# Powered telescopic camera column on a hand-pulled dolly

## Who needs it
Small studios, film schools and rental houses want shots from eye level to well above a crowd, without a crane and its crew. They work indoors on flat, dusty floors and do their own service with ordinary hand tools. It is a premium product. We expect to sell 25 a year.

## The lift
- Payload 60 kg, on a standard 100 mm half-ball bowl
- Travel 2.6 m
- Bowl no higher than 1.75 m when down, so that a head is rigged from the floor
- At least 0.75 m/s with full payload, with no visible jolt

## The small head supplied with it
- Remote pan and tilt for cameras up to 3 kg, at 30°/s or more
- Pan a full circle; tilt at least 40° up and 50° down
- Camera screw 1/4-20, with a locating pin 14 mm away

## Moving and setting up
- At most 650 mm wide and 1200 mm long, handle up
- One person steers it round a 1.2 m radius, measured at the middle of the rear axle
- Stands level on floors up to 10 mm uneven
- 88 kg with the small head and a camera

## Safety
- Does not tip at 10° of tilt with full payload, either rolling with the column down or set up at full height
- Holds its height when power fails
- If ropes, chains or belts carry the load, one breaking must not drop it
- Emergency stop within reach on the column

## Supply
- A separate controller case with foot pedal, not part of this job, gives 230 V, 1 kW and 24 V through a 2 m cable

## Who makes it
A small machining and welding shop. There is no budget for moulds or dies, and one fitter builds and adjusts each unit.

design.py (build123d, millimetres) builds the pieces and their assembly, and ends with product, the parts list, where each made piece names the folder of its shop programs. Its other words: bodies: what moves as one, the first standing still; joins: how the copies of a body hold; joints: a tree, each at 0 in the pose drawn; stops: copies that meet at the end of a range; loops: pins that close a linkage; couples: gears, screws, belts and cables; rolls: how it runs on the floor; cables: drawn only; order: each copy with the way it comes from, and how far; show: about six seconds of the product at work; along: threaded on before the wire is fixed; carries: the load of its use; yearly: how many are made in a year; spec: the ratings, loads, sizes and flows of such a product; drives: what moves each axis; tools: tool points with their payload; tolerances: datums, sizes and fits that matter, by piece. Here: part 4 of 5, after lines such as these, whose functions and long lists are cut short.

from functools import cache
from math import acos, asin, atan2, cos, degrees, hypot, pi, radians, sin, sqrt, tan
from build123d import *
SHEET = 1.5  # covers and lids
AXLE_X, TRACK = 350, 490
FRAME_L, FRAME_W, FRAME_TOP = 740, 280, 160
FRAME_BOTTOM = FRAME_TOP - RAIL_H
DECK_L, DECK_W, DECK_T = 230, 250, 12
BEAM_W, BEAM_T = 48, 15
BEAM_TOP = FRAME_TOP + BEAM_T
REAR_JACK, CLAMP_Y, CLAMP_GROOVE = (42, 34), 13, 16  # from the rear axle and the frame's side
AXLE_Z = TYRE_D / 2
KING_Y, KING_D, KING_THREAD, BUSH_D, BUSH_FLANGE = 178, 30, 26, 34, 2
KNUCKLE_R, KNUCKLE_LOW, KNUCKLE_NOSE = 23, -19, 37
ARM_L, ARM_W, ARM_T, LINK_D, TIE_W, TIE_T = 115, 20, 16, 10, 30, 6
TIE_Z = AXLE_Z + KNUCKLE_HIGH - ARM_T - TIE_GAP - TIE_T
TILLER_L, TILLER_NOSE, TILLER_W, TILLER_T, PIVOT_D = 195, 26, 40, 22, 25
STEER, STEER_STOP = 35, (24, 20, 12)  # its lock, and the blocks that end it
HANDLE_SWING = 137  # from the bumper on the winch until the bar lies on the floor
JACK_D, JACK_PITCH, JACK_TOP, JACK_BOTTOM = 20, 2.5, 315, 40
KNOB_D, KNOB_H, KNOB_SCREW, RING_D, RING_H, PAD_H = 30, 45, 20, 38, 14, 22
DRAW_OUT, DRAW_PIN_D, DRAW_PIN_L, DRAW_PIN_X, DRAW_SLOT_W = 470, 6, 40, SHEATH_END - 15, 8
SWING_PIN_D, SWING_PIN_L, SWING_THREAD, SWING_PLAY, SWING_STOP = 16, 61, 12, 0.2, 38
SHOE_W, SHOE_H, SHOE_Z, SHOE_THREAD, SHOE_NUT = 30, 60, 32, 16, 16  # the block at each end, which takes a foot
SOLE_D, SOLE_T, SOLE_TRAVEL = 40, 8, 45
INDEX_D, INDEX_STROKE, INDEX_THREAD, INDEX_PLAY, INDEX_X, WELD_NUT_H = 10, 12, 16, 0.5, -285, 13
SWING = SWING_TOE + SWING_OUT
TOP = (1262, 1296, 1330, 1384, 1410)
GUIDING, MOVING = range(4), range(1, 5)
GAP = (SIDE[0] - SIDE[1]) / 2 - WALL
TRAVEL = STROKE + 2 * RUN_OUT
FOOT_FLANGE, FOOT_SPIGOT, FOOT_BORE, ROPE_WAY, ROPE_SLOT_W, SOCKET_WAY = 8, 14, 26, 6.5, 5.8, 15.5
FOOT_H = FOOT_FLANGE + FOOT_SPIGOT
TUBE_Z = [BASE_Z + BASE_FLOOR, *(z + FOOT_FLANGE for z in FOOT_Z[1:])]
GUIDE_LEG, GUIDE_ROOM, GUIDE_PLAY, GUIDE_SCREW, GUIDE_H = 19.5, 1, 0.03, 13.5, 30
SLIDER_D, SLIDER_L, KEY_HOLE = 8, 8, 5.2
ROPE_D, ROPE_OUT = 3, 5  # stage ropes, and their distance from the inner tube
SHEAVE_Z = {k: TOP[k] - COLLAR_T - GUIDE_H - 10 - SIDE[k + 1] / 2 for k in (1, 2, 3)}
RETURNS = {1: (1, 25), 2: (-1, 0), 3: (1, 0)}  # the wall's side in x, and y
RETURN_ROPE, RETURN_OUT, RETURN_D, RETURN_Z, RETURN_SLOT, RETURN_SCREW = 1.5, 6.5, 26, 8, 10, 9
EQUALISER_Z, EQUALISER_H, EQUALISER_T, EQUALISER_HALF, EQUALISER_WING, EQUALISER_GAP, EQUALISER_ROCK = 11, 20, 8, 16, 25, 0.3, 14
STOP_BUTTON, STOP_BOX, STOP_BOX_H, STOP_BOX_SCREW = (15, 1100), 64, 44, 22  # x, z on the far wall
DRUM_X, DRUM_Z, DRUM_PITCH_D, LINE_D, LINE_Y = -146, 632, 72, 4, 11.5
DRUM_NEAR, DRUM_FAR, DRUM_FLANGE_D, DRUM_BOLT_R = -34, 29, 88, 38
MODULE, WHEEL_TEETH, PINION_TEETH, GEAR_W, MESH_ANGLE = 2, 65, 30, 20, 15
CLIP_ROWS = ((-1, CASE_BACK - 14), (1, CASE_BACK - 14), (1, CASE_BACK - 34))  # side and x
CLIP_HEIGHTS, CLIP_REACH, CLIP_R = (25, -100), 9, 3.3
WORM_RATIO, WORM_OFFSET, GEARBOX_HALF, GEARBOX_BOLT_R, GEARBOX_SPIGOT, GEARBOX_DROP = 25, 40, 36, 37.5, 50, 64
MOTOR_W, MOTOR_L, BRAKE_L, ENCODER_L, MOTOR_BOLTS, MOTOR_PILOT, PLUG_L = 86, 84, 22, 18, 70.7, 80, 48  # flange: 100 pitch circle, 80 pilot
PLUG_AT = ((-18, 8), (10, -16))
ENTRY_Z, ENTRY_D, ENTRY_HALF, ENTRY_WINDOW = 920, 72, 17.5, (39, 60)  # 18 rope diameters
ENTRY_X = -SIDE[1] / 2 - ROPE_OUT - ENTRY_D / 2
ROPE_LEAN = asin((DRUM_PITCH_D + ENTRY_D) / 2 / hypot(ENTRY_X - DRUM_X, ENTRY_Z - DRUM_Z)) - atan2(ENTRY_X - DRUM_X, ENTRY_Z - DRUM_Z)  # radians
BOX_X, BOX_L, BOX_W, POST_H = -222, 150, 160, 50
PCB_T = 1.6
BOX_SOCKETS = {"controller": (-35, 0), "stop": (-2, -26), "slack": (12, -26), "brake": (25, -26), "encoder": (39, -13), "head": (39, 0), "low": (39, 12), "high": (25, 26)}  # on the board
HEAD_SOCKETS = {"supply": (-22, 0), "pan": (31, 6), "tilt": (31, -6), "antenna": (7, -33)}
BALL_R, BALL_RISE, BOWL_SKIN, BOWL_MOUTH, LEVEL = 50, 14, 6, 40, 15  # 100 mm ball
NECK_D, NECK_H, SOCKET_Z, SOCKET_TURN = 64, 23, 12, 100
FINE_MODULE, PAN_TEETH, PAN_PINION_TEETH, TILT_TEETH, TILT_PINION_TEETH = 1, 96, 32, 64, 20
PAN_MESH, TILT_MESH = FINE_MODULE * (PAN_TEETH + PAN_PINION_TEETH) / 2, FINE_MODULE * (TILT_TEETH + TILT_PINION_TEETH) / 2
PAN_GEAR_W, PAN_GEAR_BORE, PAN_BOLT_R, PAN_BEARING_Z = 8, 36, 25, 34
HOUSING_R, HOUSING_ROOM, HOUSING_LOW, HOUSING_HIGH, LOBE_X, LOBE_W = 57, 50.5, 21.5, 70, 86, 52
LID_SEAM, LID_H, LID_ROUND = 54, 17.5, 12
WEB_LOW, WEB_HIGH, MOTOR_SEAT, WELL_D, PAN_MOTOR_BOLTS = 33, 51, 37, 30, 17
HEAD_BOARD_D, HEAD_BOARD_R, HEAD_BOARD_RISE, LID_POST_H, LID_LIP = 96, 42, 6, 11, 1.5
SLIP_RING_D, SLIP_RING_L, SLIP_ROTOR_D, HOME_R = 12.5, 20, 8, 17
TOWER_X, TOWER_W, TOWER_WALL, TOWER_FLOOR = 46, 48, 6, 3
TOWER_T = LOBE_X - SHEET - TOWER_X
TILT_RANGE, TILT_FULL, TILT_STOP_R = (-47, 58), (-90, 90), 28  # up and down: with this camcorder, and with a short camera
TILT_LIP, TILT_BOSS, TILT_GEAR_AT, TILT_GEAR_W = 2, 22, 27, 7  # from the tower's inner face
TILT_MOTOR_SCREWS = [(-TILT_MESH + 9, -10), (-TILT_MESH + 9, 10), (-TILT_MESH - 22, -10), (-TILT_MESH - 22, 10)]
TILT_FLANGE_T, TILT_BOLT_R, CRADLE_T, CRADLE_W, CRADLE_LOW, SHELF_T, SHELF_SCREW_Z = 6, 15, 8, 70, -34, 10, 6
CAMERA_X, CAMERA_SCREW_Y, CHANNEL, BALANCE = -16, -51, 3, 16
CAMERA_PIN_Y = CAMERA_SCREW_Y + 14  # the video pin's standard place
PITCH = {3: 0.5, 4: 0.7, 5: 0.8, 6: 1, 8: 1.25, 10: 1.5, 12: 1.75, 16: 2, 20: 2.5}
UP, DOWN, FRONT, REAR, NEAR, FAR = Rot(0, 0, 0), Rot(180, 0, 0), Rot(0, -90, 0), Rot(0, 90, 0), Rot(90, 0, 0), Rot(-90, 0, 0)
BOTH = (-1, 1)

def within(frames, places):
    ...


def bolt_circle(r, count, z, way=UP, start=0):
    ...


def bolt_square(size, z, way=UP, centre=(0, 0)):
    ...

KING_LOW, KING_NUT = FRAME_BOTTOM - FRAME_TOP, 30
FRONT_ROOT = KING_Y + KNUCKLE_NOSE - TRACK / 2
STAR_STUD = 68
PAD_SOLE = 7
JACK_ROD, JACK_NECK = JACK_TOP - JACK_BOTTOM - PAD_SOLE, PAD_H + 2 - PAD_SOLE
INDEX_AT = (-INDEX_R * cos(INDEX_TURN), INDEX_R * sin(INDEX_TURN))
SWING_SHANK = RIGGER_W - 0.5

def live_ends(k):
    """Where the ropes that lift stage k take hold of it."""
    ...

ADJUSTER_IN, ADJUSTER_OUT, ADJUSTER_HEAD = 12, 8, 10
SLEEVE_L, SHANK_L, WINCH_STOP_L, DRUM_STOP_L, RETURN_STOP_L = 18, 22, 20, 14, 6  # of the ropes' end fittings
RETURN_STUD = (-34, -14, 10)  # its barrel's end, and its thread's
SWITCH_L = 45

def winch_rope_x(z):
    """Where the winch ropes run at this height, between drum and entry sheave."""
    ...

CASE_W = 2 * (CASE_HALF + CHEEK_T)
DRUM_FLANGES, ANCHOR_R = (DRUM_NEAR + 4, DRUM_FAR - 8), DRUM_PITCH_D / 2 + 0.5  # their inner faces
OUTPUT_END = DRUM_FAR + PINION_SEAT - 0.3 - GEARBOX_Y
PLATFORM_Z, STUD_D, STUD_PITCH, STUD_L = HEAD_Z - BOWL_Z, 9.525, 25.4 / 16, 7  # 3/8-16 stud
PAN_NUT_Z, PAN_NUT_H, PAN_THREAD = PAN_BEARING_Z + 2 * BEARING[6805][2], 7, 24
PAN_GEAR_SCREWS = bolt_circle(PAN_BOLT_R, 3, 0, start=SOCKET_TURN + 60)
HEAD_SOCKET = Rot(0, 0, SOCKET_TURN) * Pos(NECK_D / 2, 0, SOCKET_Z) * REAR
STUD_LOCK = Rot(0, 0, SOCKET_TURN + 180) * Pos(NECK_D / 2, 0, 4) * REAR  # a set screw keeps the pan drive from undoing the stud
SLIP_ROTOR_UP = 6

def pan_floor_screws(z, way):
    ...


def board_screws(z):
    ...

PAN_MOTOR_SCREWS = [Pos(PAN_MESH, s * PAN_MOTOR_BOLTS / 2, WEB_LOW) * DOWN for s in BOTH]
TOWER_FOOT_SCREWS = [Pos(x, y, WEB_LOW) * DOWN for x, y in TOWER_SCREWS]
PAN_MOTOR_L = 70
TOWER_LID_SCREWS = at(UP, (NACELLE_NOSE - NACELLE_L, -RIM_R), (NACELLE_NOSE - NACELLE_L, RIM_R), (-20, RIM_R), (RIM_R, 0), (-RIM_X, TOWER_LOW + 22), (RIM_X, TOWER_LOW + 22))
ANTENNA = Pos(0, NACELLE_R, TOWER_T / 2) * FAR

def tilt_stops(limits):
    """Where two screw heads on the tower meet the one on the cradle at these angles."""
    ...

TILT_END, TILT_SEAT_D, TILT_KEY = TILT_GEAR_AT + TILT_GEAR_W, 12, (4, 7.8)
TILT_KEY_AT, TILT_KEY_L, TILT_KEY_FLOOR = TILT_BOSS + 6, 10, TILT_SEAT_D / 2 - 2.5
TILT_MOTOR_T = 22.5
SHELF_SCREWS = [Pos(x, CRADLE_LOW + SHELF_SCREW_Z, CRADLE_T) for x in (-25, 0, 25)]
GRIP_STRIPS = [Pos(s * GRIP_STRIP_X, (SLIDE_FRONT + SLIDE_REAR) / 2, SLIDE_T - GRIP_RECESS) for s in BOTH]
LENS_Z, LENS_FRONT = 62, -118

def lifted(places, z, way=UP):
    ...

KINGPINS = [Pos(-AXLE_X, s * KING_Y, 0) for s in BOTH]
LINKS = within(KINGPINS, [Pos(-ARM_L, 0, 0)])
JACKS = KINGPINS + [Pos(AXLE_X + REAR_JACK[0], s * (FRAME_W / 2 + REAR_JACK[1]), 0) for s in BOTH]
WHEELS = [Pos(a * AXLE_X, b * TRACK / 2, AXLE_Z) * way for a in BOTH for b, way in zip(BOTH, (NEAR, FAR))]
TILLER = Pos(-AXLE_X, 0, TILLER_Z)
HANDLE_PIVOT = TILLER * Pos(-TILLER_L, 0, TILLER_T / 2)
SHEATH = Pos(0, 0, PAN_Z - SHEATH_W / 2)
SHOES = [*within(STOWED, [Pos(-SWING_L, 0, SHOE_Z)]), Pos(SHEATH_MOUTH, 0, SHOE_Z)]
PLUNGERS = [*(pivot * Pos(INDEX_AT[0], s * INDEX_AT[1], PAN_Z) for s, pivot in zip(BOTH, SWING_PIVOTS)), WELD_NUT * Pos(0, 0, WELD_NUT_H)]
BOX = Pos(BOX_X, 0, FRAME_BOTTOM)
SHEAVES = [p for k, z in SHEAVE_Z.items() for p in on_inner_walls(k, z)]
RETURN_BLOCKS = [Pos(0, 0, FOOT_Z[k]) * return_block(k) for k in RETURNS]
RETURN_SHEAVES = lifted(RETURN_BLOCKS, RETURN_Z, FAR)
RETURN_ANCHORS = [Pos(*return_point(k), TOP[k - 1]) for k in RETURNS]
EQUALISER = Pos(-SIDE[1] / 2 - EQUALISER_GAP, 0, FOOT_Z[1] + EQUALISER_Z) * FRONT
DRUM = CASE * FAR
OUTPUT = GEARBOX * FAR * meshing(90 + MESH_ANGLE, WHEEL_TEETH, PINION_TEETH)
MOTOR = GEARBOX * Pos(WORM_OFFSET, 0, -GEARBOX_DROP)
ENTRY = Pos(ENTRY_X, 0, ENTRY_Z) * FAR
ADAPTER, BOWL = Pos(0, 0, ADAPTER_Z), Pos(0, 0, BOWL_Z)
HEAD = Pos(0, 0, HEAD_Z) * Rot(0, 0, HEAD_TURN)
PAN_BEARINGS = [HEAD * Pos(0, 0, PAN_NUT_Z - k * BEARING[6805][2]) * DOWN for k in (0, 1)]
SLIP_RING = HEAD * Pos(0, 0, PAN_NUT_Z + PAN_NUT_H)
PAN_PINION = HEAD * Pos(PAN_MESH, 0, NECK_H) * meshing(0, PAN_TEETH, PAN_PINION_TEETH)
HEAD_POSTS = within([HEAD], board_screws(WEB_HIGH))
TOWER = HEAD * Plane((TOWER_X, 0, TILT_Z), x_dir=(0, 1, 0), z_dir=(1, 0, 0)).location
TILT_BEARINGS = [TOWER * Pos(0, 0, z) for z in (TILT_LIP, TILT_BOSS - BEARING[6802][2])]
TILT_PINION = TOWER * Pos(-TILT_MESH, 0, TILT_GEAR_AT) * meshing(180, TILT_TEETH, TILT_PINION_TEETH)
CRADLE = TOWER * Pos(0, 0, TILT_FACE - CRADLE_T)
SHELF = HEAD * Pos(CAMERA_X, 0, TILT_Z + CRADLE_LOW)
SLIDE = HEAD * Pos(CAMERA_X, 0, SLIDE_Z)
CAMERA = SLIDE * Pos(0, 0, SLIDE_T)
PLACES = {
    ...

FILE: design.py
    "Tie down": [BOWL],
    # pan unit
    "Pan spindle": [HEAD],
    "Stud lock": [HEAD * STUD_LOCK * Pos(0, 0, (STUD_D - NECK_D) / 2 + 10)],
    "Head socket": [HEAD * HEAD_SOCKET],
    "Head plug": [HEAD * HEAD_SOCKET],
    "Pan gear": [HEAD * Pos(0, 0, NECK_H)],
    "Pan gear screw": within([HEAD * Pos(0, 0, NECK_H + PAN_GEAR_W)], PAN_GEAR_SCREWS),
    "Pan inner ring": PAN_BEARINGS,
    "Pan outer ring": PAN_BEARINGS,
    "Pan nut": [HEAD * Pos(0, 0, PAN_NUT_Z)],
    "Home magnet": [SLIP_RING * Pos(0, HOME_R, -3)],
    "Slip ring": [SLIP_RING],
    "Slip ring rotor": [SLIP_RING],
    "Pan housing": [HEAD],
    "Pan floor": [HEAD * Pos(0, 0, HOUSING_LOW - SHEET)],
    "Pan lid": [HEAD * Pos(0, 0, LID_SEAM)],
    "Pan floor screw": within([HEAD], pan_floor_screws(HOUSING_LOW - SHEET, DOWN)),
    "Pan lid screw": within([HEAD], board_screws(LID_SEAM + LID_H)),
    "Pan motor": [HEAD * Pos(PAN_MESH, 0, MOTOR_SEAT)],
    "Pan motor shaft": [PAN_PINION * Pos(0, 0, MOTOR_SEAT - NECK_H) * DOWN],
    "Pan motor screw": within([HEAD], PAN_MOTOR_SCREWS),
    "Pan pinion": [PAN_PINION],
    "Board post": HEAD_POSTS,
    "Head board": [HEAD * Pos(0, 0, WEB_HIGH + HEAD_BOARD_RISE)],
    "Lid post": lifted(HEAD_POSTS, HEAD_BOARD_RISE + PCB_T),
    # tilt unit and camera
    "Tilt tower": [TOWER],
    "Tower screw": within([HEAD], TOWER_FOOT_SCREWS),
    "Tower lid": [TOWER * Pos(0, 0, TOWER_T)],
    "Tower lid screw": within([TOWER * Pos(0, 0, TOWER_T + SHEET)], TOWER_LID_SCREWS),
    "Antenna": [TOWER * ANTENNA],
    "Tilt inner ring": TILT_BEARINGS,
    "Tilt outer ring": TILT_BEARINGS,
    "Tilt shaft": [TOWER],
    "Tilt spacer": [TOWER],
    "Tilt key": [TOWER * Pos(TILT_KEY_FLOOR, 0, TILT_KEY_AT) * REAR],
    "Tilt gear": [TOWER],
    "Tilt washer": [TOWER * Pos(0, 0, TILT_END)],
    "Tilt gear screw": [TOWER * Pos(0, 0, TILT_END + 1)],
    "Tilt motor": [TOWER * Pos(-TILT_MESH, 0, TOWER_FLOOR)],
    "Tilt motor shaft": [TILT_PINION * Pos(0, 0, TOWER_FLOOR + TILT_MOTOR_T - TILT_GEAR_AT)],
    "Tilt motor screw": [TOWER * Pos(x, y, 0) * DOWN for x, y in TILT_MOTOR_SCREWS],
    "Tilt pinion": [TILT_PINION],
    "Tilt stop": [*within([TOWER], tilt_stops(TILT_RANGE)), CRADLE * Pos(TILT_STOP_R, 0, CRADLE_T)],
    "Cradle side": [CRADLE],
    "Cradle screw": within([CRADLE], bolt_circle(TILT_BOLT_R, 3, 0, DOWN, 90)),
    "Cradle shelf": [SHELF],
    "Shelf screw": within([CRADLE], SHELF_SCREWS),
    "Camera plate": [SLIDE],
    "Camera pin": [SLIDE * Pos(0, CAMERA_PIN_Y, 2)],
    "Grip strip": within([SLIDE], GRIP_STRIPS),
    "Balance screw": [SHELF * DOWN],
    "Camera screw": [SLIDE * Pos(0, CAMERA_SCREW_Y, 0) * DOWN],
    "Camera": [CAMERA],
    "Camera glass": [CAMERA * Pos(0, LENS_FRONT, LENS_Z) * NEAR],
}


# ---------------------------------------------------------------- pieces

STEEL, TUBE_STEEL, TOUGH_STEEL, STAINLESS = "mild steel S235", "structural steel S355", "alloy steel 42CrMo4", "stainless steel 303"
ALUMINIUM, HARD_ALUMINIUM, EXTRUDED, SHEET_ALUMINIUM = "aluminium 6061-T6", "aluminium 7075-T6", "aluminium 6063-T6", "aluminium 5052-H32"
ACETAL, BRASS = "acetal (POM)", "brass C360"
POWDER, BLACK, GREY, BRIGHT = "black paint", "black anodised", "dark grey anodised", "aluminium"
SERVO = "AC servo motor 230 V 1 kW, 3.2 N m at 3000 rpm, with spring brake 24 V 3.2 N m and absolute encoder"
WORM_GEARBOX = "servo worm gearbox size 40, 25:1, 65 N m, 100 N m peak, with output shaft"
LARGE_BEARING = "ball bearing 61809 2RS, 45 x 58 x 7"
PAN_GEARMOTOR = "DC servo motor with planetary gearbox 22 mm, 12 V 0.5 A, 1.1 N m at 18 rpm, with encoder"
TILT_GEARMOTOR = "DC servo motor with self-locking worm gearbox, 12 V 0.6 A, 1.4 N m at 20 rpm, with encoder"
STOP_SWITCH = "emergency stop button in its box, 2 NC, 24 V 3 A"
TYRE = "pneumatic ribbed tyre 3.00-4 with tube and angled valve"
JACK = f"swivel levelling foot 44 on a threaded stem M{JACK_D} x {JACK_ROD} with hexagon socket"
PLUNGER = f"spring index plunger M{INDEX_THREAD} x 1.5 with knob, hardened pin {INDEX_D} x {INDEX_STROKE}"
SLIDER = "acetal set screw M8 x 8, flat point"
RETURN_PULLEY = "flush-mounted rope pulley 29 with ball bearing, for 1.5 mm rope, 1 kN"
SLACK_SENSOR = "roller lever limit switch, 24 V 3 A"
SLIP_CAPSULE = "capsule slip ring 12.4 x 20, 4 ways, 2 A"
FLUID_HEAD, CAMCORDER = "fluid head with 100 mm ball", "camcorder"


def point(place, *xyz):
    return [round(v, 3) for v in (place * Pos(*xyz or (0, 0, 0))).position]


def heading(place, *xyz, length=1):
    return [round(v * length, 6) for v in ((place * Pos(*xyz or (0, 0, 1))).position - place.position).normalized()]


def thread(male, d, start, end, pitch=None, place=UP):
    return {"male": male, "d": d, "pitch": pitch or PITCH[d], "from": point(place, 0, 0, start), "to": point(place, 0, 0, end)}


def made(material, finish, **more):
    return {"material": material, "finish": finish, **more}


def bought(name, finish=None, material=None, grams=None, **more):
    return {key: value for key, value in {"bought": name, "finish": finish, "material": material, "grams": grams, **more}.items() if value}


GEARBOX_THREADS = [*(thread(False, 6, 0, -12, place=NEAR * p) for p in bolt_circle(GEARBOX_BOLT_R, 4, GEARBOX_HALF)),
                   *(thread(False, 6, 0, 8, place=p) for p in bolt_square([MOTOR_BOLTS] * 2, -GEARBOX_DROP, centre=(WORM_OFFSET, 0)))]

PIECES = {
    # dolly frame
    "Side rail": made(STEEL, POWDER),
    "Front tube": made(STEEL, POWDER),
    "Rear tube": made(STEEL, POWDER),
    "Deck": made(STEEL, POWDER),
    "Floor pan": made(STEEL, POWDER),
    "Front beam": made(STEEL, POWDER, threads=[*(thread(False, KING_THREAD, 0, BEAM_T, 1.5, Pos(0, s * KING_Y)) for s in BOTH), thread(False, 16, 0, BEAM_T, 1.5)]),
    "Near block": made(STEEL, POWDER, threads=[thread(False, JACK_D, BEAM_TOP - 30, BEAM_TOP, place=Pos(REAR_JACK[0], -REAR_JACK[1], -AXLE_Z))]),
    "Far block": made(STEEL, POWDER, threads=[thread(False, JACK_D, BEAM_TOP - 30, BEAM_TOP, place=Pos(*REAR_JACK, -AXLE_Z))]),
    # steering and handle
    "Kingpin": made(STAINLESS, "stainless steel", threads=[thread(True, KING_THREAD, 3.15, BEAM_T, 1.5), thread(False, JACK_D, KING_LOW, KING_LOW + KING_NUT)]),
    "Near knuckle": made(ALUMINIUM, GREY, threads=[thread(False, 16, BUSH_D / 2, KNUCKLE_NOSE, place=NEAR)]),
    "Far knuckle": made(ALUMINIUM, GREY, threads=[thread(False, 16, BUSH_D / 2, KNUCKLE_NOSE, place=FAR)]),
    "King bush": bought("flanged bronze bush 30 x 34 x 13", "bronze", "phosphor bronze"),
    "Tie bar": made(STEEL, "zinc steel"),
    "Link washer": bought("nylon thrust washer 10.5 x 20 x 1.5", "white plastic", "PA6"),
    "Link screw": bought("shoulder screw 10 x 8, M8", "stainless steel", STAINLESS, threads=[thread(True, 8, 0, -12)]),
    "Tiller": made(ALUMINIUM, GREY, threads=[thread(False, 16, 0, TILLER_T, place=Pos(-ARM_L, 0))]),
    "Tiller bush": bought("flanged bronze bush 25 x 28 x 23", "bronze", "phosphor bronze"),
    "Tiller pivot": made(STAINLESS, "stainless steel", threads=[thread(True, 16, -3.15, 0.5 - BEAM_T, 1.5)]),
    "Tiller pin": made(TOUGH_STEEL, "zinc steel", threads=[thread(True, 16, -3.15, -TILLER_T)]),
    "Steering stop": made(STEEL, POWDER),
    "Handle pin": bought("ISO2338 6x35"),
    "Handle lug": made(HARD_ALUMINIUM, BRIGHT),
    "Handle tube": made(EXTRUDED, BRIGHT),
    "Handle bar": made(EXTRUDED, BRIGHT),
    "Grip": bought("push-on grip 25 x 70", "black rubber", "rubber"),
    "Tube plug": bought("ribbed tube plug 35", "grey rubber", "TPE"),
    "Clamp lever": bought("adjustable clamping lever M8 x 40", "black paint", "zinc", 130, threads=[thread(True, 8, -22, -TILLER_W)]),
    # wheels
    "Front axle": made(STAINLESS, "stainless steel", threads=[thread(True, 16, FRONT_ROOT - 3.15, FRONT_ROOT - 19.5)]),
    "Rear axle": made(STAINLESS, "stainless steel"),
    "Star knob": bought("star knob 34, M8 x 68", "#2848b8 plastic", "PA6", 45, threads=[thread(True, 8, 0, STAR_STUD)]),
    "Wheel hub": made(ALUMINIUM, BRIGHT),
    "Rim half": made(ALUMINIUM, BRIGHT),
    "Tyre": bought(TYRE, "black rubber", "rubber NR", 1100),
    "Tyre valve": bought(TYRE, "nickel", BRASS, 10),
    "Rim screw": bought("ISO4762 M6x16", "zinc steel"),
    "Wheel inner ring": bought("BEARING 6004"),
    "Wheel outer ring": bought("BEARING 6004"),
    "Wheel spacer": made(ALUMINIUM, "aluminium"),
    "Axle cap": made(STAINLESS, "stainless steel"),
    "Axle screw": bought("ISO10642 M6x16", "zinc steel"),
    # jacks
    "Jack screw": bought(JACK, "blackened steel", STEEL, threads=[thread(True, JACK_D, 0, JACK_NECK - JACK_ROD)]),
    "Jack knob": made(ALUMINIUM, BLACK),
    "Knob screw": bought("ISO4026 M5x5"),
    "Lock ring": made(ALUMINIUM, "blue anodised"),
    "Jack pad": bought(JACK, "zinc steel", STEEL),
    # connection box
    "Box tray": made(SHEET_ALUMINIUM, POWDER),
    "Box lid": made(SHEET_ALUMINIUM, POWDER),
    "Box post": bought("hexagon spacer M4 x 50", "nickel", "brass C360", threads=[thread(False, 4, 0, POST_H)]),
    "Box foot screw": bought("ISO7380 M4x10"),
    "Box lid screw": bought("ISO7380 M4x8"),
    "Board standoff": bought("STANDOFF M3x8"),
    "Interface board": made("FR4", "green plastic"),
    "Interface screw": bought("ISO7380 M3x6"),
    "Box stud": bought("STUD M4x12"),
    "Terminal block": bought("covered terminal block, 3 poles, 400 V 24 A", "grey plastic", "PA6 V0", 25),
    "Earth bolt": bought("ISO4762 M4x16", "zinc steel"),
    "Earth washer": bought("serrated lock washer DIN 6798 A 4.3", "zinc steel", STEEL),
    "Earth tag": bought("ring terminal M4, earth", "tin", "copper"),
    "Box nut": bought("ISO4032 M4"),
    "Large gland": bought("GLAND M16", "black plastic"),
    "Large gland nut": bought("gland lock nut M16 x 1.5", "black plastic", "PA6", threads=[thread(False, 16, 0, 5, 1.5)]),
    "Small gland": bought("GLAND M12", "black plastic"),
    "Small gland nut": bought("gland lock nut M12 x 1.5", "black plastic", "PA6", threads=[thread(False, 12, 0, 5, 1.5)]),
    "Stop button": bought(STOP_SWITCH, "#c0281e plastic", "PA6", 30, threads=[thread(True, 22, 0, -12, 1.5)]),
    "Stop contacts": bought(STOP_SWITCH, "#e0b81c plastic", "PC V0", 120, threads=[thread(False, 22, STOP_BOX_H, STOP_BOX_H - 12, 1.5)]),
    "Stop box screw": bought("ISO4762 M4x12"),
    "Grommet": bought("grommet 10 x 16", "black rubber", "rubber EPDM"),
    "Controller plug": bought("keyed circular plug, shell size 18, 23 poles, 400 V 13 A", "nickel", "zinc", 130),
    # column
    "Column base": made(ALUMINIUM, BLACK),
    "Deck washer": bought("serrated contact washer 13 x 24 x 2.5", "zinc steel", STEEL),
    "Deck bolt": bought("ISO4762 M12x30", "zinc steel"),
    "Base screw": bought("ISO7380 M8x20"),
    "Nut strip": made(STEEL, "zinc steel"),
    "Strip screw": bought("ISO10642 M4x10"),
    "Base buffer": bought("polyurethane buffer 20 x 28, 90 Shore A, with M6 stud", "black rubber", "TPU", 14, threads=[thread(True, 6, 0, -9)]),
    "Base gland": bought("GLAND M16", "black plastic"),
    "Outer tube": made(EXTRUDED, BLACK),
    "First tube": made(EXTRUDED, BLACK),
    "Second tube": made(EXTRUDED, BLACK),
    "Third tube": made(EXTRUDED, BLACK),
    "Top tube": made(EXTRUDED, BLACK),
    "First foot": made(ALUMINIUM, BLACK),
    "Second foot": made(ALUMINIUM, BLACK),
    "Third foot": made(ALUMINIUM, BLACK),
    "Top foot": made(ALUMINIUM, BLACK),
    "Foot screw": bought("ISO10642 M4x20"),
    "Foot guide": made(ACETAL, "white plastic"),
    "Top guide": made(ACETAL, "white plastic"),
    "Top guide screw": bought("ISO10642 M3x10"),
    "Foot slider": bought(SLIDER, "white plastic", ACETAL, threads=[thread(True, SLIDER_D, 0, -SLIDER_L)]),
    "Top slider": bought(SLIDER, "white plastic", ACETAL, threads=[thread(True, SLIDER_D, 0, -SLIDER_L)]),
    "Stop block": made(ALUMINIUM, "aluminium"),
    "Stop dowel": bought("ISO2338 5x10"),
    "Stop screw": bought("ISO10642 M4x10"),
    "Upper buffer": bought("polyurethane buffer 8 x 14, 90 Shore A, with M4 stud", "black rubber", "TPU", 2, threads=[thread(True, 4, 0, -6)]),
    "Lower buffer": bought("polyurethane buffer 16 x 14, 90 Shore A, with M4 stud", "black rubber", "TPU", 5, threads=[thread(True, 4, 0, -6)]),
    "Outer collar": made(ALUMINIUM, BLACK),
    "Outer wiper": made("felt", "grey felt"),
    "First collar": made(ALUMINIUM, BLACK),
    "First wiper": made("felt", "grey felt"),
    "Second collar": made(ALUMINIUM, BLACK),
    "Second wiper": made("felt", "grey felt"),
    "Third collar": made(ALUMINIUM, BLACK),
    "Third wiper": made("felt", "grey felt"),
    "Collar screw": bought("ISO10642 M4x16"),
    "First sheave": made(HARD_ALUMINIUM, GREY),
    "Second sheave": made(HARD_ALUMINIUM, GREY),
    "Third sheave": made(HARD_ALUMINIUM, GREY),
    "Large stub": made(STAINLESS, "stainless steel"),
    "Sheave stub": made(STAINLESS, "stainless steel"),
    "Large inner ring": bought(LARGE_BEARING, "steel", "steel 100Cr6", 16),
    "Large outer ring": bought(LARGE_BEARING, "steel", "steel 100Cr6", 24),
    "Sheave inner ring": bought("BEARING 6804"),
    "Sheave outer ring": bought("BEARING 6804"),
    "Stub screw": bought("ISO10642 M4x10"),
    "Small stub screw": bought("ISO10642 M3x10"),
    "Rope adjuster": bought("slit rope adjuster M8 x 1 with locking patch", "zinc steel", TOUGH_STEEL, threads=[thread(True, 8, -ADJUSTER_OUT, ADJUSTER_IN, 1)]),
    "Rope terminal": bought("swaged end sleeve 6 x 18 for 3 mm rope", "stainless steel", STAINLESS),
    "Stage rope stop": bought("swaged head terminal for 3 mm rope", "stainless steel", STAINLESS),
    "Equaliser": made(TOUGH_STEEL, "blackened steel"),
    "Equaliser pin": made(TOUGH_STEEL, "blackened steel"),
    "Winch rope stop": bought("swaged stop for 4 mm rope", "stainless steel", STAINLESS),
    "Return block": bought(RETURN_PULLEY, "stainless steel", "stainless steel 304"),
    "Return sheave": bought(RETURN_PULLEY, "black plastic", ACETAL, 9),
    "Return block screw": bought("ISO7380 M3x8"),
    "Return terminal": bought("swaged stud terminal M3 for 1.5 mm rope", "stainless steel", STAINLESS, threads=[thread(True, 3, *RETURN_STUD[1:])]),
    "Return nut": bought("ISO10511 M3"),
    "Return rope stop": bought("swaged stop for 1.5 mm rope", "stainless steel", STAINLESS),
    "Drag screw": bought("knurled spring plunger M6 with acetal tip, 20 N", "blackened steel", STEEL, 18, threads=[thread(True, 6, 0, -8)]),
    "Limit switch": bought("inductive switch M12, factor 1, range 4 mm, 24 V, PNP, NO and NC", "nickel", "brass C360", 25, threads=[thread(True, 12, 0, SWITCH_L - 5, 1)]),
    "Switch nut": bought("ISO4035 M12x1"),
    "Slack switch": bought(SLACK_SENSOR, "black plastic", "PA6", 60),
    "Far slack switch": bought(f"{SLACK_SENSOR}, lever reversed", "black plastic", "PA6", 60),
    "Slack switch screw": bought("ISO4762 M4x25"),
    # winch
    "Winch back": made(ALUMINIUM, BLACK),
    "Near cheek": made(ALUMINIUM, BLACK),
    "Far cheek": made(ALUMINIUM, BLACK),
    "Back screw": bought("ISO10642 M6x25"),
    "Wall dowel": bought("ISO2338 8x16"),
    "Upper strap": made(STEEL, POWDER),
    "Lower strap": made(STEEL, POWDER),
    "Strap screw": bought("ISO7380 M6x12", "zinc steel"),
    "Strap jack": bought("ISO4026 M5x5"),
    "Winch cover": made(SHEET_ALUMINIUM, POWDER),
    "Rope guard": made(SHEET_ALUMINIUM, POWDER),
    "Guard screw": bought("ISO7380 M4x8"),
    "Winch floor": made(SHEET_ALUMINIUM, POWDER),
    "Cover screw": bought("ISO7380 M4x8"),
    "Floor screw": bought("ISO7380 M4x8"),
    "Handle bumper": bought("push-in rubber bumper 20 x 14", "black rubber", "rubber EPDM"),
    "Cable clip": bought("P-clip 4 mm", "black plastic", "PA6"),
    "Clip screw": bought("ISO7380 M4x8"),
    "Drum axle": made(TOUGH_STEEL, "steel"),
    "Drum axle screw": bought("ISO7380 M8x16", "zinc steel"),
    "Rope drum": made(TOUGH_STEEL, "blackened steel"),
    "Drum rope stop": bought("screw-on clamp stop for 4 mm rope", "stainless steel", STAINLESS),
    "Drum inner ring": bought("BEARING 6004"),
    "Drum outer ring": bought("BEARING 6004"),
    "Winch wheel": made(TOUGH_STEEL, "steel"),
    "Wheel bolt": bought("ISO4762 M6x20"),
    "Winch pinion": made(TOUGH_STEEL, "steel"),
    "Gearbox": bought(WORM_GEARBOX, "dark grey paint", "aluminium A380", 1500, threads=GEARBOX_THREADS),
    "Gearbox output": bought(WORM_GEARBOX, "steel", TOUGH_STEEL, 650, threads=[thread(False, 6, OUTPUT_END, OUTPUT_END - 16)]),
    "Gearbox worm": bought(WORM_GEARBOX, "steel", TOUGH_STEEL, 300),
    "Gearbox cap": bought(WORM_GEARBOX, "#a89030 plastic", "PP", 5),
    "Gearbox screw": bought("ISO7380 M6x20", "zinc steel"),
    "Servo stator": bought(SERVO, "dark grey paint", "aluminium A380", 2100),
    "Servo rotor": bought(SERVO, "steel", TOUGH_STEEL, 900),
    "Servo brake": bought(SERVO, "dark grey paint", STEEL, 700),
    "Servo encoder": bought(SERVO, "#7a2a34 plastic", "PA6", 150, threads=[thread(True, 12, 0, 10, 1, Pos(x, y, -ENCODER_L) * DOWN) for x, y in PLUG_AT]),
    "Motor screw": bought("ISO4762 M6x16"),
    "Motor plug": bought("keyed servo plug, 630 V 12 A", "nickel", "zinc", 45, threads=[thread(False, 12, 2, 10, 1)]),
    "Entry lug": made(ALUMINIUM, BLACK),
    "Entry plate": made(ALUMINIUM, BLACK),
    "Lug screw": bought("ISO10642 M6x25"),
    "Entry hood": made(SHEET_ALUMINIUM, POWDER),
    "Hood screw": bought("ISO7380 M4x8"),
    "Entry sheave": made(HARD_ALUMINIUM, GREY),
    "Entry pin": made(TOUGH_STEEL, "steel"),
    "Entry inner ring": bought("BEARING 6204"),
    "Entry outer ring": bought("BEARING 6204"),
    # bowl adapter and fluid head
    "Top flange": made(ALUMINIUM, BLACK),
    "Top gland": bought("GLAND M16", "black plastic"),
    "Plug screw": bought("ISO10642 M4x12"),
    "Adapter socket": made(ALUMINIUM, BRIGHT),
    "Socket screw": bought("ISO4026 M8x20"),
    "Adapter leg": made(ALUMINIUM, BRIGHT),
    "Leg foot screw": bought("ISO10642 M6x25"),
    "Leg top screw": bought("ISO10642 M6x20"),
    "Leg dowel": bought("ISO2338 5x10"),
    "Bowl": made(ALUMINIUM, BRIGHT),
    "Fluid head ball": bought(FLUID_HEAD, "aluminium", ALUMINIUM, 450, threads=[thread(True, 10, -32, -62)]),
    "Fluid head ring": bought(FLUID_HEAD, "#a01828 paint", ALUMINIUM, 300),
    "Fluid head body": bought(FLUID_HEAD, "black paint", ALUMINIUM, 1200, threads=[thread(True, STUD_D, PLATFORM_Z, PLATFORM_Z + STUD_L, STUD_PITCH)]),
    "Tie down": bought("bowl tie-down knob M10", "black plastic", "PA6-GF30", 110, threads=[thread(False, 10, -44, -76)]),
    # pan unit
    "Pan spindle": made(HARD_ALUMINIUM, BLACK, threads=[thread(True, PAN_THREAD, PAN_NUT_Z + 1, PAN_NUT_Z + PAN_NUT_H, 1), thread(False, STUD_D, 0, 7.6, STUD_PITCH)]),
    "Stud lock": bought("ISO4026 M4x10"),
    "Head socket": bought("M8 panel socket, 4 poles, 4 A", "nickel", "brass C360", 6, threads=[thread(True, 8, 0, -9, 1), thread(True, 8, 3, 9, 1)]),
    "Head plug": bought("angled M8 plug, 4 poles, 4 A", "black plastic", "PA6", 8, threads=[thread(False, 8, 4, 9, 1)]),
    "Pan gear": made(ACETAL, "white plastic"),
    "Pan gear screw": bought("ISO10642 M4x16"),
    "Pan inner ring": bought("BEARING 6805"),
    "Pan outer ring": bought("BEARING 6805"),
    "Pan nut": made(BRASS, "brass", threads=[thread(False, PAN_THREAD, 0, PAN_NUT_H, 1)]),
    "Home magnet": bought("MAGNET 3x3"),
    "Slip ring": bought(SLIP_CAPSULE, "black plastic", "PC", 6),
    "Slip ring rotor": bought(SLIP_CAPSULE, "black plastic", "PC", 3),
    "Pan housing": made(ALUMINIUM, BLACK),
    "Pan floor": made(SHEET_ALUMINIUM, BLACK),
    "Pan lid": made(ALUMINIUM, BLACK),
    "Pan floor screw": bought("ISO7380 M3x8"),
    "Pan lid screw": bought("ISO7380 M3x6"),
    "Pan motor": bought(PAN_GEARMOTOR, "steel", STEEL, 105, threads=[thread(False, 3, 0, 6, place=Pos(0, s * PAN_MOTOR_BOLTS / 2)) for s in BOTH]),
    "Pan motor shaft": bought(PAN_GEARMOTOR, "steel", STEEL),
    "Pan motor screw": bought("ISO7380 M3x8"),
    "Pan pinion": made(BRASS, "brass"),
    "Board post": bought("hexagon standoff M3 x 6, male and female", "brass", BRASS, threads=[thread(True, 3, 0, -5), thread(False, 3, 1, HEAD_BOARD_RISE)]),
    "Head board": made("FR4", "green plastic"),
    "Lid post": bought("hexagon standoff M3 x 11, male and female", "brass", BRASS, threads=[thread(True, 3, 0, -5), thread(False, 3, LID_POST_H - 5, LID_POST_H)]),
    # tilt unit and camera
    "Tilt tower": made(ALUMINIUM, BLACK),
    "Tower screw": bought("ISO10642 M4x45"),
    "Tower lid": made(SHEET_ALUMINIUM, BLACK),
    "Tower lid screw": bought("ISO7380 M3x8"),
    "Antenna": bought("stub antenna 2.4 GHz, M6", "black plastic", "TPU", 8, threads=[thread(True, 6, 0, -6)]),
    "Tilt inner ring": bought("BEARING 6802"),
    "Tilt outer ring": bought("BEARING 6802"),
    "Tilt shaft": made(STAINLESS, "stainless steel"),
    "Tilt spacer": made(ALUMINIUM, "aluminium"),
    "Tilt key": bought("parallel key DIN 6885 A 4 x 4 x 10", "steel", "steel C45"),
    "Tilt gear": made(BRASS, "brass"),
    "Tilt washer": bought("wide washer 4.3 x 15 x 1", "steel", STEEL),
    "Tilt gear screw": bought("ISO7380 M4x8"),
    "Tilt motor": bought(TILT_GEARMOTOR, "steel", "zinc", 160, threads=[thread(False, 3, 0, 8, place=Pos(x + TILT_MESH, y)) for x, y in TILT_MOTOR_SCREWS]),
    "Tilt motor shaft": bought(TILT_GEARMOTOR, "steel", STEEL),
    "Tilt motor screw": bought("ISO10642 M3x8"),
    "Tilt pinion": made(STAINLESS, "stainless steel"),
    "Tilt stop": bought("ISO4762 M5x8"),
    "Cradle side": made(ALUMINIUM, BLACK),
    "Cradle screw": bought("ISO10642 M4x12"),
    "Cradle shelf": made(ALUMINIUM, BLACK),
    "Shelf screw": bought("ISO10642 M4x16"),
    "Camera plate": made(ALUMINIUM, BLACK),
    "Camera pin": bought("ISO2338 5x10"),
    "Grip strip": bought("self-adhesive rubber strip 12 x 110 x 1", "black rubber", "rubber NBR"),
    "Balance screw": bought("knurled thumb screw M6 x 14", "blackened steel", STEEL, threads=[thread(True, 6, 0, -14)]),
    "Camera screw": bought("camera screw 1/4-20", "blackened steel", STEEL, threads=[thread(True, 6.35, 0, -13, 1.27)]),
    "Camera": bought(CAMCORDER, "black plastic", "PC-ABS", 2300, threads=[thread(False, 6.35, 0, 7, 1.27, Pos(0, CAMERA_SCREW_Y))]),
    "Camera glass": bought(CAMCORDER, "#1c3038 paint", "glass", 60),
    # outriggers
    "Outrigger sleeve": made(TUBE_STEEL, POWDER),
    "Outrigger plate": made(STEEL, POWDER, threads=[thread(False, INDEX_THREAD, -DECK_T / 2, DECK_T / 2, 1.5, Pos(*INDEX_AT)), thread(False, SWING_THREAD, -DECK_T / 2, DECK_T / 2)]),
    "Outrigger pivot": made(TOUGH_STEEL, "zinc steel", threads=[thread(True, SWING_THREAD, SWING_SHANK + 3.15, SWING_PIN_L)]),
    "Outrigger stop": made(STEEL, POWDER),
    "Side outrigger": made(TUBE_STEEL, "blackened steel"),
    "Front outrigger": made(TUBE_STEEL, "blackened steel"),
    "Outrigger block": made(STEEL, "blackened steel", threads=[thread(False, SHOE_THREAD, 0, SHOE_NUT)]),
    "Outrigger foot": bought(f"levelling foot {SOLE_D} on a threaded stem M{SHOE_THREAD} x {SHOE_H} with hexagon socket", "blackened steel", STEEL, threads=[thread(True, SHOE_THREAD, 0, SHOE_H)]),
    "Pivot nut": bought("ISO4032 M12", "zinc steel"),
    "Outrigger dowel": bought("ISO2338 6x40"),
    "Weld nut": bought("hexagon weld nut DIN 929 M16 x 1.5", POWDER, STEEL, threads=[thread(False, INDEX_THREAD, 0, WELD_NUT_H, 1.5)]),
    "Index plunger": bought(PLUNGER, "blackened steel", STEEL, threads=[thread(True, INDEX_THREAD, 0, -DECK_T, 1.5)]),
    "Index pin": bought(PLUNGER, "blackened steel", "steel C45", 35),
}
for piece_name, words in PIECES.items():
    if "bought" not in words:
        words["folder"] = piece_name.lower().replace(" ", "_")
PIECES["Outrigger stop"]["folder"] = PIECES["Steering stop"]["folder"]  # the same block


# ---------------------------------------------------------------- bodies and joints

def lot(k, of, *names):
    """Of each piece's copies, the k-th of so many equal lots."""
    return [f"{name}-{i + 1}" for name in names for count in [len(PLACES[name]) // of] for i in range(k * count, (k + 1) * count)]


def every(*names):
    return lot(0, 1, *names)


ORDINALS = ("Outer", "First", "Second", "Third", "Top")
STAGES = ("frame", "stage 1", "stage 2", "stage 3", "stage 4")
CORNERS = ("front near", "front far", "rear near", "rear far")
OUTRIGGERS = ("near outrigger", "far outrigger", "front outrigger")
OUTRIGGER_TUBES = every("Side outrigger", "Front outrigger")
SHEAVE_NAMES = [f"stage {k} {side} sheave" for k in SHEAVE_Z for side in ("far", "near")]


def sheave_kit(n):
    """Stub, inner ring, outer ring and screws of the n-th sheave."""
    if n < 4:
        return lot(n, 4, "Large stub", "Large inner ring", "Large outer ring", "Stub screw")
    return lot(n - 4, 2, "Sheave stub", "Sheave inner ring", "Sheave outer ring", "Small stub screw")


def stage_copies(k):
    copies = every(f"{ORDINALS[k]} tube", f"{ORDINALS[k]} foot") + lot(k - 1, 4, "Foot screw", "Foot guide", "Foot slider", "Upper buffer")
    copies += lot(k - 2, 3, "Stage rope stop", "Return rope stop") if k > 1 else every("Equaliser pin")
    if k < 4:
        copies += every(f"{ORDINALS[k]} collar", f"{ORDINALS[k]} wiper") + lot(k - 1, 3, "Lower buffer", "Return block", "Return block screw")
        copies += lot(k, 4, "Top guide", "Top guide screw", "Top slider", "Stop block", "Stop dowel", "Stop screw", "Collar screw")
        copies += [copy for n in (2 * k - 2, 2 * k - 1) for copy in sheave_kit(n) if "outer" not in copy]
        copies += lot(k, 3, "Rope adjuster", "Rope terminal", "Return terminal", "Return nut") if k < 3 else ["Drag screw-2"]
    else:
        copies += every("Top flange", "Top gland", "Plug screw", "Adapter socket", "Socket screw", "Adapter leg", "Leg dowel", "Leg foot screw", "Leg top screw", "Bowl")
    return copies


def axle_copies(k):
    return lot(k, 4, "Wheel inner ring", "Wheel spacer") + lot(k, 5, "Axle cap", "Axle screw")

BODIES = {
    "frame": every("Side rail"),
    "tiller": every("Tiller", "Tiller bush", "Tiller pin", "Clamp lever"),
    "handle": every("Handle lug", "Handle pin", "Handle tube", "Handle bar", "Grip", "Tube plug"),
    "tie bar": every("Tie bar"),
    **{f"{side.lower()} knuckle": every(f"{side} knuckle") + lot(k, 2, "King bush", "Front axle", "Link screw", "Link washer") + axle_copies(k) for k, side in enumerate(("Near", "Far"))},
    **{f"{corner} wheel": lot(k, 4, "Tyre", "Tyre valve", "Wheel hub", "Rim half", "Rim screw", "Wheel outer ring") for k, corner in enumerate(CORNERS)},
    **{f"{corner} jack": lot(k, 4, "Jack screw", "Jack knob", "Knob screw") for k, corner in enumerate(CORNERS)},
    **{f"{corner} pad": lot(k, 4, "Jack pad") for k, corner in enumerate(CORNERS)},
    **{name: [OUTRIGGER_TUBES[k], *lot(k, 3, "Outrigger block")] + every("Outrigger dowel") * (k == 2) for k, name in enumerate(OUTRIGGERS)},
    **{f"{name} foot": lot(k, 3, "Outrigger foot") for k, name in enumerate(OUTRIGGERS)},
    **{f"{name} pin": lot(k, 3, "Index pin") for k, name in enumerate(OUTRIGGERS)},
    **{STAGES[k]: stage_copies(k) for k in MOVING},
    **{name: lot(k % 2, 2, f"{ORDINALS[k // 2 + 1]} sheave") + [sheave_kit(k)[2]] for k, name in enumerate(SHEAVE_NAMES)},
    **{f"stage {k} return sheave": [f"Return sheave-{k}"] for k in RETURNS},
    "equaliser": every("Equaliser", "Winch rope stop"),
    "entry sheave": every("Entry sheave", "Entry outer ring"),
    "drum": every("Rope drum", "Drum rope stop", "Drum outer ring", "Winch wheel", "Wheel bolt"),
    "winch pinion": every("Winch pinion", "Gearbox output") + lot(4, 5, "Axle cap", "Axle screw"),
    "lift rotor": every("Servo rotor", "Gearbox worm"),
    # The fluid head can pan and tilt by hand, but stays locked under the remote head and counts as rigid
    "ball head": every("Fluid head ball", "Fluid head ring", "Fluid head body", "Tie down", "Pan spindle", "Stud lock", "Head socket", "Head plug", "Pan gear", "Pan gear screw", "Pan inner ring", "Pan nut",
                       "Home magnet", "Slip ring"),
    "head": every("Pan housing", "Pan outer ring", "Pan floor", "Pan lid", "Pan floor screw", "Pan lid screw", "Pan motor", "Pan motor screw", "Board post", "Head board", "Lid post",
                  "Tilt tower", "Tower screw", "Tower lid", "Tower lid screw", "Antenna", "Tilt outer ring", "Tilt motor", "Tilt motor screw", "Slip ring rotor") + every("Tilt stop")[:2],
    "pan pinion": every("Pan pinion", "Pan motor shaft"),
    "cradle": every("Tilt shaft", "Tilt inner ring", "Tilt spacer", "Tilt key", "Tilt gear", "Tilt washer", "Tilt gear screw", "Cradle side", "Cradle screw", "Cradle shelf", "Shelf screw") + ["Tilt stop-3"],
    "tilt pinion": every("Tilt pinion", "Tilt motor shaft"),
    "camera": every("Camera plate", "Camera pin", "Grip strip", "Balance screw", "Camera screw", "Camera", "Camera glass"),
}


def paired(how, first, second):
    """Joins each of the first copies to its share of the second."""
    return [[a, second[k * len(second) // len(first)], how] for k, a in enumerate(first)]


# Screws and threaded pins in steering, wheels, jacks, column, winch and head are set with threadlocker, which is not listed
JOINS = [
    # MIG welds of the frame, TIG weld of the handle's bar
    *([a, b, "weld"] for a in every("Side rail") for b in every("Front tube", "Rear tube", "Deck", "Floor pan")),
    ["Front beam-1", "Front tube-1", "weld"], ["Near block-1", "Side rail-1", "weld"], ["Far block-1", "Side rail-2", "weld"],
    *paired("weld", every("Steering stop"), every("Front beam")), ["Handle bar-1", "Handle tube-1", "weld"],
    # MIG welds of the outriggers. The sleeve is stitched to the pan, the pan to the end tubes right over it; each stop is tacked against its locked outrigger
    *([a, "Floor pan-1", "weld"] for a in every("Front tube", "Rear tube", "Outrigger sleeve", "Outrigger plate")),
    *paired("weld", every("Outrigger plate", "Weld nut"), every("Outrigger sleeve")), *paired("weld", every("Outrigger stop"), every("Outrigger plate")),
    *paired("weld", every("Outrigger block"), OUTRIGGER_TUBES), ["Outrigger dowel-1", "Front outrigger-1", "press"],
    ["Handle lug-1", "Handle tube-1", "glue"], ["Handle pin-1", "Handle lug-1", "press"],
    *paired("press", every("Grip"), every("Handle bar")), ["Tube plug-1", "Handle tube-1", "press"],
    *paired("press", every("King bush"), every("Near knuckle", "Far knuckle")), ["Tiller bush-1", "Tiller-1", "press"],
    *paired("press", every("Wheel outer ring"), every("Wheel hub")),
    *paired("glue", every("Tyre valve"), every("Tyre")),  # vulcanised to the inner tube
    *paired("press", every("Board standoff", "Box stud")[:-1], every("Box tray")), ["Box stud-3", "Box lid-1", "press"],
    *paired("snap", every("Grommet"), every("Front tube")), ["Handle bumper-1", "Winch cover-1", "snap"],
    *paired("press", every("Large outer ring", "Sheave outer ring"), every("First sheave", "Second sheave", "Third sheave")),
    *paired("press", every("Large inner ring", "Sheave inner ring"), every("Large stub", "Sheave stub")),
    *paired("press", every("Wall dowel")[:2], every("Winch back")), *paired("press", every("Wall dowel")[2:], every("Entry plate")),
    *paired("press", every("Stop dowel"), every("Stop block")), *paired("press", every("Leg dowel"), every("Adapter leg")),
    ["Equaliser pin-1", "First foot-1", "press"], ["Camera pin-1", "Camera plate-1", "press"], *paired("glue", every("Grip strip"), every("Camera plate")),
    # The slip ring's rotor is led round by a bead of silicone in the board's hole
    ["Home magnet-1", "Pan nut-1", "glue"], ["Slip ring-1", "Pan spindle-1", "glue"], ["Slip ring rotor-1", "Head board-1", "glue"],
    *paired("press", every("Drum outer ring"), every("Rope drum")),
    *paired("press", every("Entry outer ring"), every("Entry sheave")),
    *paired("press", every("Pan outer ring"), every("Pan housing")), *paired("press", every("Tilt outer ring"), every("Tilt tower")),
    # Keyed, and held by retaining compound
    ["Pan pinion-1", "Pan motor shaft-1", "glue"], ["Tilt pinion-1", "Tilt motor shaft-1", "glue"],
]


def joint(name, kind, on, moves, place, limits=None, **more):
    return {"name": name, "type": kind, "on": on, "moves": moves, "at": point(place), "axis": heading(place), **({"range": limits} if limits else {}), **more}


JACK_TURNS = [360 / JACK_PITCH * mm for mm in (BEAM_TOP + RING_H + KNOB_H - JACK_TOP, FRAME_BOTTOM - JACK_BOTTOM - PAD_H)]
SPREAD = dict(zip(OUTRIGGERS, (SWING, SWING, DRAW_OUT)))
SOLE_TURN = 360 / PITCH[SHOE_THREAD]  # degrees a mm
JOINTS = [
    *(joint("lift" if k == 1 else f"stage {k} slide", "slide", STAGES[k - 1], STAGES[k], Pos(0, 0, TOP[k - 1]), [0, TRAVEL]) for k in MOVING),
    joint("equaliser", "hinge", STAGES[1], "equaliser", EQUALISER, [-EQUALISER_ROCK, EQUALISER_ROCK], holds_by="load"),
    joint("level", "ball", STAGES[4], "ball head", BOWL * Pos(0, 0, BALL_RISE), [-LEVEL, LEVEL], holds_by=["Tie down-1", "Bowl-1"]),
    joint("pan", "hinge", "ball head", "head", HEAD * Pos(0, 0, PAN_BEARING_Z), [-180, 180]),
    # The stop screws end the tilt just before this camcorder meets the pan housing; under a short camera they go in their outer holes, for 90 each way
    joint("tilt", "hinge", "head", "cradle", TOWER, list(TILT_RANGE)),
    joint("balance", "slide", "cradle", "camera", SLIDE * FAR, [-BALANCE, BALANCE], holds_by=["Balance screw-1", "Cradle shelf-1"]),
    joint("drum", "hinge", "frame", "drum", DRUM),
    joint("winch pinion", "hinge", "frame", "winch pinion", OUTPUT),
    joint("lift rotor", "hinge", "frame", "lift rotor", MOTOR),
    joint("entry sheave", "hinge", "frame", "entry sheave", ENTRY),
    *(joint(name, "hinge", STAGES[k // 2 + 1], name, SHEAVES[k] * Pos(0, 0, GAP - ROPE_OUT)) for k, name in enumerate(SHEAVE_NAMES)),
    *(joint(f"stage {k} return sheave", "hinge", STAGES[k], f"stage {k} return sheave", place) for k, place in zip(RETURNS, RETURN_SHEAVES)),
    joint("pan pinion", "hinge", "head", "pan pinion", PAN_PINION),
    joint("tilt pinion", "hinge", "head", "tilt pinion", TILT_PINION),
    joint("steering", "hinge", "frame", "tiller", TILLER, [-STEER, STEER], holds_by="hand"),
    joint("handle", "hinge", "tiller", "handle", HANDLE_PIVOT * NEAR, [0, HANDLE_SWING], holds_by=["Tiller-1", "Handle lug-1"]),
    *(joint(f"{side} kingpin", "hinge", "frame", f"{side} knuckle", place) for side, place in zip(("near", "far"), lifted(KINGPINS, AXLE_Z))),
    joint("tie bar", "hinge", "near knuckle", "tie bar", LINKS[0] * Pos(0, 0, TIE_Z)),
    *(joint(f"{corner} wheel", "hinge", on, f"{corner} wheel", Pos(place.position) * FAR) for corner, on, place in zip(CORNERS, ("near knuckle", "far knuckle", "frame", "frame"), WHEELS)),
    # Once a pad is on the floor its jack lifts the dolly; the lock rings, run down by hand afterwards, count as part of the frame
    *(joint(f"{corner} jack", "screw", "frame", f"{corner} jack", place, JACK_TURNS, pitch=JACK_PITCH) for corner, place in zip(CORNERS, lifted(JACKS, FRAME_TOP))),
    *(joint(f"{corner} pad", "hinge", f"{corner} jack", f"{corner} pad", place) for corner, place in zip(CORNERS, lifted(JACKS, JACK_BOTTOM + PAD_SOLE))),
    # The outriggers go in and out with the front wheels straight, on greased faces; a pin springs in at each end of their travel
    *(joint(f"{name} pin", "slide", "frame", f"{name} pin", place, [0, INDEX_STROKE], holds_by=lot(k, 3, "Index plunger", "Index pin")) for k, (name, place) in enumerate(zip(OUTRIGGERS, PLUNGERS))),
    *(joint(name, kind, "frame", name, place, [0, SPREAD[name]], holds_by=[f"Index pin-{k + 1}", OUTRIGGER_TUBES[k]], after={f"{name} pin": INDEX_STROKE})
      for k, (name, kind, place) in enumerate(zip(OUTRIGGERS, ("hinge", "hinge", "slide"), (*(p * way for p, way in zip(PLACES["Side outrigger"], (UP, DOWN))), SHEATH * FRONT)))),
    # Like the jacks, the feet lift the dolly once they are on the floor
    *(joint(f"{name} foot", "screw", name, f"{name} foot", place, [-SOLE_TRAVEL * SOLE_TURN, 0], pitch=PITCH[SHOE_THREAD]) for name, place in zip(OUTRIGGERS, SHOES)),
]
STOPS = [
    *({"joint": JOINTS[k - 1]["name"], "at": 0, "between": [f"{ORDINALS[k]} foot-1", f"Lower buffer-{2 * k - 2}" if k > 1 else "Base buffer-1"]} for k in MOVING),
    *({"joint": JOINTS[k - 1]["name"], "at": TRAVEL, "between": [f"Upper buffer-{2 * k}", f"Stop block-{2 * k - 1}"]} for k in MOVING),
    *({"joint": "equaliser", "at": s * EQUALISER_ROCK, "between": ["Equaliser-1", "First foot-1"]} for s in BOTH),
    *({"joint": "tilt", "at": angle, "between": ["Tilt stop-3", f"Tilt stop-{k + 1}"]} for k, angle in enumerate(TILT_RANGE)),
    {"joint": "steering", "at": STEER, "between": ["Tiller-1", "Steering stop-1"]}, {"joint": "steering", "at": -STEER, "between": ["Tiller-1", "Steering stop-2"]},
    {"joint": "handle", "at": 0, "between": ["Handle tube-1", "Handle bumper-1"]},
    *({"joint": OUTRIGGERS[k], "at": angle, "between": [OUTRIGGER_TUBES[k], stop]} for k in (0, 1) for angle, stop in ((0, "Outrigger sleeve-1"), (SWING, f"Outrigger stop-{k + 1}"))),
    *({"joint": OUTRIGGERS[2], "at": mm, "between": ["Outrigger dowel-1", "Outrigger sleeve-1"]} for mm in (0, DRAW_OUT)),
]
LOOPS = [{"between": ["tie bar", body], "at": [-AXLE_X - ARM_L, y, TIE_Z], "axis": [0, 0, 1]} for body, y in (("tiller", 0), ("far knuckle", KING_Y))]
# Stages 2 to 4 are roped both ways. One that sticks takes the weight of those below it, until the winch ropes slacken and their switches stop the lift.
COUPLES = [
    *({"follows": JOINTS[k]["name"], "drive": JOINTS[k - 1]["name"], "ratio": 1, "cable": True} for k in (1, 2, 3)),
    {"follows": "drum", "drive": "lift", "ratio": 360 / (pi * DRUM_PITCH_D), "cable": True},
    {"follows": "winch pinion", "drive": "drum", "ratio": -WHEEL_TEETH / PINION_TEETH, "between": ["Winch pinion-1", "Winch wheel-1"]},
    {"follows": "lift rotor", "drive": "winch pinion", "ratio": WORM_RATIO, "between": ["Gearbox worm-1", "Gearbox output-1"], "unit": True},
    {"follows": "pan pinion", "drive": "pan", "ratio": PAN_TEETH / PAN_PINION_TEETH, "between": ["Pan pinion-1", "Pan gear-1"]},
    {"follows": "tilt pinion", "drive": "tilt", "ratio": -TILT_TEETH / TILT_PINION_TEETH, "between": ["Tilt pinion-1", "Tilt gear-1"]},
]
# Lift: 3.2 N m x 25 x 0.79 (worm) x 65/30 x 0.97 on a radius of 36 mm is 3.7 kN at the first stage; the amplifier holds it to 190 mm/s (2730 rpm), 0.76 m/s at the bowl.
# 60 kg on the bowl ask 2.75 kN, 3.2 with friction and 3.5 early in the 2 s ramp, whose acceleration then dies away; stopping takes half a second. The amplifier holds the peak to the gearbox's 100 N m.
# Each winch rope (4 mm, 6 x 19 with steel core) breaks at 11 kN: the pair holds 8 times that load, one alone 4 times.
# The full load is raised with all three outriggers locked out, and the dolly standing on their feet and its jacks.
DRIVES = [
    {"joint": "lift", "by": ["Servo stator-1", "Servo rotor-1"], "rated": 3600, "peak": 5800, "speed": 190, "brake": True},
    {"joint": "pan", "by": ["Pan motor-1", "Pan motor shaft-1"], "rated": 3, "peak": 5, "speed": 36},
    # It has no brake of its own: the gearmotor's worm locks itself
    {"joint": "tilt", "by": ["Tilt motor-1", "Tilt motor shaft-1"], "rated": 4, "peak": 6.5, "speed": 36, "brake": True},
]


# ---------------------------------------------------------------- ropes and cables

RISING, FALLING, FORWARD, REARWARD = (0, 0, 1), (0, 0, -1), (-1, 0, 0), (1, 0, 0)


def spot(body, xyz, way, place=UP):
    return [body, point(place, *xyz), heading(place, *way)]


def through(place, start, end, body="frame"):
    """Straight along a gland's or a plug's axis."""
    return [spot(body, (0, 0, z), (0, 0, end - start), place) for z in (start, end)]


def coil(body, place, r, z, pitch, turns, hand=1):
    return [spot(body, (r * cos(a), r * sin(a), z + pitch * k / 4), (-hand * r * sin(a), hand * r * cos(a), pitch / (2 * pi)), place) for k in range(4 * turns + 1) for a in [hand * k * pi / 2]]


def over(body, x, y, z, r):
    """Up, over a sheave and down again."""
    return [spot(body, (x - r * cos(a), y, z + r * sin(a)), (sin(a), 0, cos(a))) for a in (k * pi / 4 for k in range(5))]


def winch_rope(k):
    """From its stop on the drum, by two dead turns and the entry sheave, down the first stage's wall to the equaliser."""
    s, r, pitch, face = BOTH[k], DRUM_PITCH_D / 2, LINE_D + 0.1, DRUM_FLANGES[k]
    first, y = face - s * LINE_D / 2, s * LINE_Y
    last = first - 2 * s * pitch
    stopped = [spot("drum", (ANCHOR_R, 0, z), (0, 0, -s), DRUM) for z in ((DRUM_NEAR, DRUM_FAR)[k] + DRUM_STOP_L * s, face + s)]
    dead_turns = [spot("drum", (r, 0, first), (0, -1, 0), DRUM * Rot(0, 0, -10)), *coil("drum", DRUM, r, first, -s * pitch, 2, -1)[1:]]
    free = [spot("frame", (winch_rope_x(z), last + (y - last) * (z - DRUM_Z) / (ENTRY_Z - DRUM_Z), z), (-sin(ROPE_LEAN), 0, cos(ROPE_LEAN))) for z in (DRUM_Z + r, ENTRY_Z - r)]
    down = spot(STAGES[1], (*live_ends(1)[k], TUBE_Z[1] + GUIDE_H), FALLING)
    return [*stopped, *dead_turns, *free, *over("frame", ENTRY_X, y, ENTRY_Z, ENTRY_D / 2), down, *through(PLACES["Winch rope stop"][k], -EQUALISER_H, WINCH_STOP_L, "equaliser")]


def stage_rope(k, side):
    n, (x, y) = 2 * (k - 2) + side, live_ends(k)[side]
    return [*through(PLACES["Rope terminal"][n], SLEEVE_L, -ADJUSTER_IN - ADJUSTER_OUT - 2, STAGES[k - 2]), *over(STAGES[k - 1], 0, y, SHEAVE_Z[k - 1], x),
            *through(PLACES["Stage rope stop"][n], GUIDE_H + FOOT_FLANGE, -4, STAGES[k])]


def return_rope(k):
    """Down from its terminal, under the sheave in foot k, and up through the next foot."""
    r = RETURN_D / 2
    under = [spot(STAGES[k], (r * cos(a), 0, RETURN_Z - r * sin(a)), (-sin(a), 0, -cos(a)), RETURN_BLOCKS[k - 1]) for a in (n * pi / 4 for n in range(5))]
    return [spot(STAGES[k - 1], (0, 0, RETURN_STUD[0]), FALLING, RETURN_ANCHORS[k - 1]), *under, *through(PLACES["Return rope stop"][k - 1], -FOOT_H, RETURN_STOP_L, STAGES[k + 1])]


def in_box(x, y, z, way):
    return spot("frame", (x, y, z), way, BOX)


def box_socket(name, way=FALLING):
    return spot("frame", (*BOX_SOCKETS[name], PCB_T + 8), way, PLACES["Interface board"][0])


def head_socket(name, way, pole=(0, 0)):
    return spot("head", (*pole, PCB_T + 5), way, PLACES["Head board"][0] * Pos(*HEAD_SOCKETS[name]))


def on_head(x, y, z, way):
    return spot("head", (x, y, z), way, HEAD)


def on_tower(x, y, z, way):
    return spot("head", (x, y, z), way, TOWER)


def cable(d, finish, *points):
    return {"d": d, "finish": finish, "through": list(points)}


def beside_winch(row):
    """Down through a row of clips on a cheek, and over the column's base toward the box."""
    s, clip = CLIP_ROWS[row]
    x, y = DRUM_X + clip + CLIP_REACH, s * (CASE_W / 2 + CLIP_R)
    return [*(spot("frame", (x, y, z), FALLING) for z in (DRUM_Z + CLIP_HEIGHTS[0], DRUM_Z + CLIP_HEIGHTS[1], 235)), spot("frame", (x - 45, y, 205), FORWARD)]


def head_cores(s):
    """One core each from the head's socket to the slip ring, from its rotor to the board, and from there to the pan and the tilt motor."""
    socket, y = HEAD * HEAD_SOCKET, 0.9 * s
    return ([*(spot("ball head", (0, y, z), FALLING, socket) for z in (-4, -22)), spot("ball head", (y, y, 22), RISING, HEAD), spot("ball head", (y, y, -SLIP_RING_L), RISING, SLIP_RING)],
            [spot("head", (0, y, SLIP_ROTOR_UP), RISING, SLIP_RING), on_head(-9, y, 67, FORWARD), head_socket("supply", (-1, 0, -0.5), (0, 2 + s))],
            [head_socket("pan", REARWARD, (4 + s, y)), on_head(42, 4 + y, 63, REARWARD), *(on_head(51.4, 3 + y, z, RISING) for z in (72, 100)), on_head(59, 2 + y, 113, REARWARD),
             on_head(PAN_MESH + 4, 5 * s, MOTOR_SEAT + PAN_MOTOR_L, (0.5, 0, -1))],
            [head_socket("tilt", REARWARD, (4 + s, y)), on_head(42, y - 4, 63, REARWARD), *(on_head(51.4, y - 3, z, RISING) for z in (72, 100)), on_tower(-22, y - 27, 7, FORWARD),
             on_tower(-85, y - 26, 9, FORWARD), on_tower(5 * s - 98, -10.5, 14, (0, 1, 0))])


# Supply, all from the controller's own case through the one controller cable; 3 phases, earth and the board's 16 lines take 20 of its plug's 23 poles, of 13 A each:
#   230 V, 3 phases, 5 A (12 A peak) from the servo amplifier: terminal block, orange power cable, lift motor. Its fuse, filter and braking resistor are in that case.
#   Earth goes under the first nut of a bolt through box and frame; under the second lie the wires to the lid's stud and to the motor. Serrated washers bite through the coats
#   there, and under the deck bolts, which bond the column.
#   24 V, 2 A: interface board, fused. From it the two limit switches and, through the stop button, the relay, the brake (0.5 A; by relay and transistor, in the orange power cable) and the head.
#   12 V, 2 A from the interface board's converter: coiled cable, slip ring, head board; its H-bridges feed the pan and tilt motors (held to 0.95 A each), its 3.3 V their encoders.
#   The head takes its orders by RS-485 in the coiled cable, or by radio through the antenna. At each start the pan homes on the board's Hall switch, the tilt slowly on a stop screw.
#   The lift encoder's lines pass from the orange feedback cable over the interface board to the amplifier.
#   The limit switches go to the amplifier's limit inputs. In their zones, or if a wire breaks, it allows 20 mm/s toward that end; the absolute encoder ends the stroke before the buffers.
#   The stop button on the column lies in series with the one on the controller's case. One contact cuts brake, relay and head, the other the amplifier's safe torque off loop.
#   Either slack rope switch drops the relay, which cuts the brake and opens that loop too; the amplifier then waits for a reset. The pedal's up contact bridges both switches,
#   so a slack rope can be wound in but not paid out. A Zener clamp lets the brake close in 20 ms, in which 60 kg at rest sink 1 mm.
CABLES = [
    *(cable(LINE_D, "blackened steel", *winch_rope(k)) for k in (0, 1)),
    *(cable(ROPE_D, "steel", *stage_rope(k, side)) for k in MOVING[1:] for side in (0, 1)),
    *(cable(RETURN_ROPE, "steel", *return_rope(k)) for k in RETURNS),
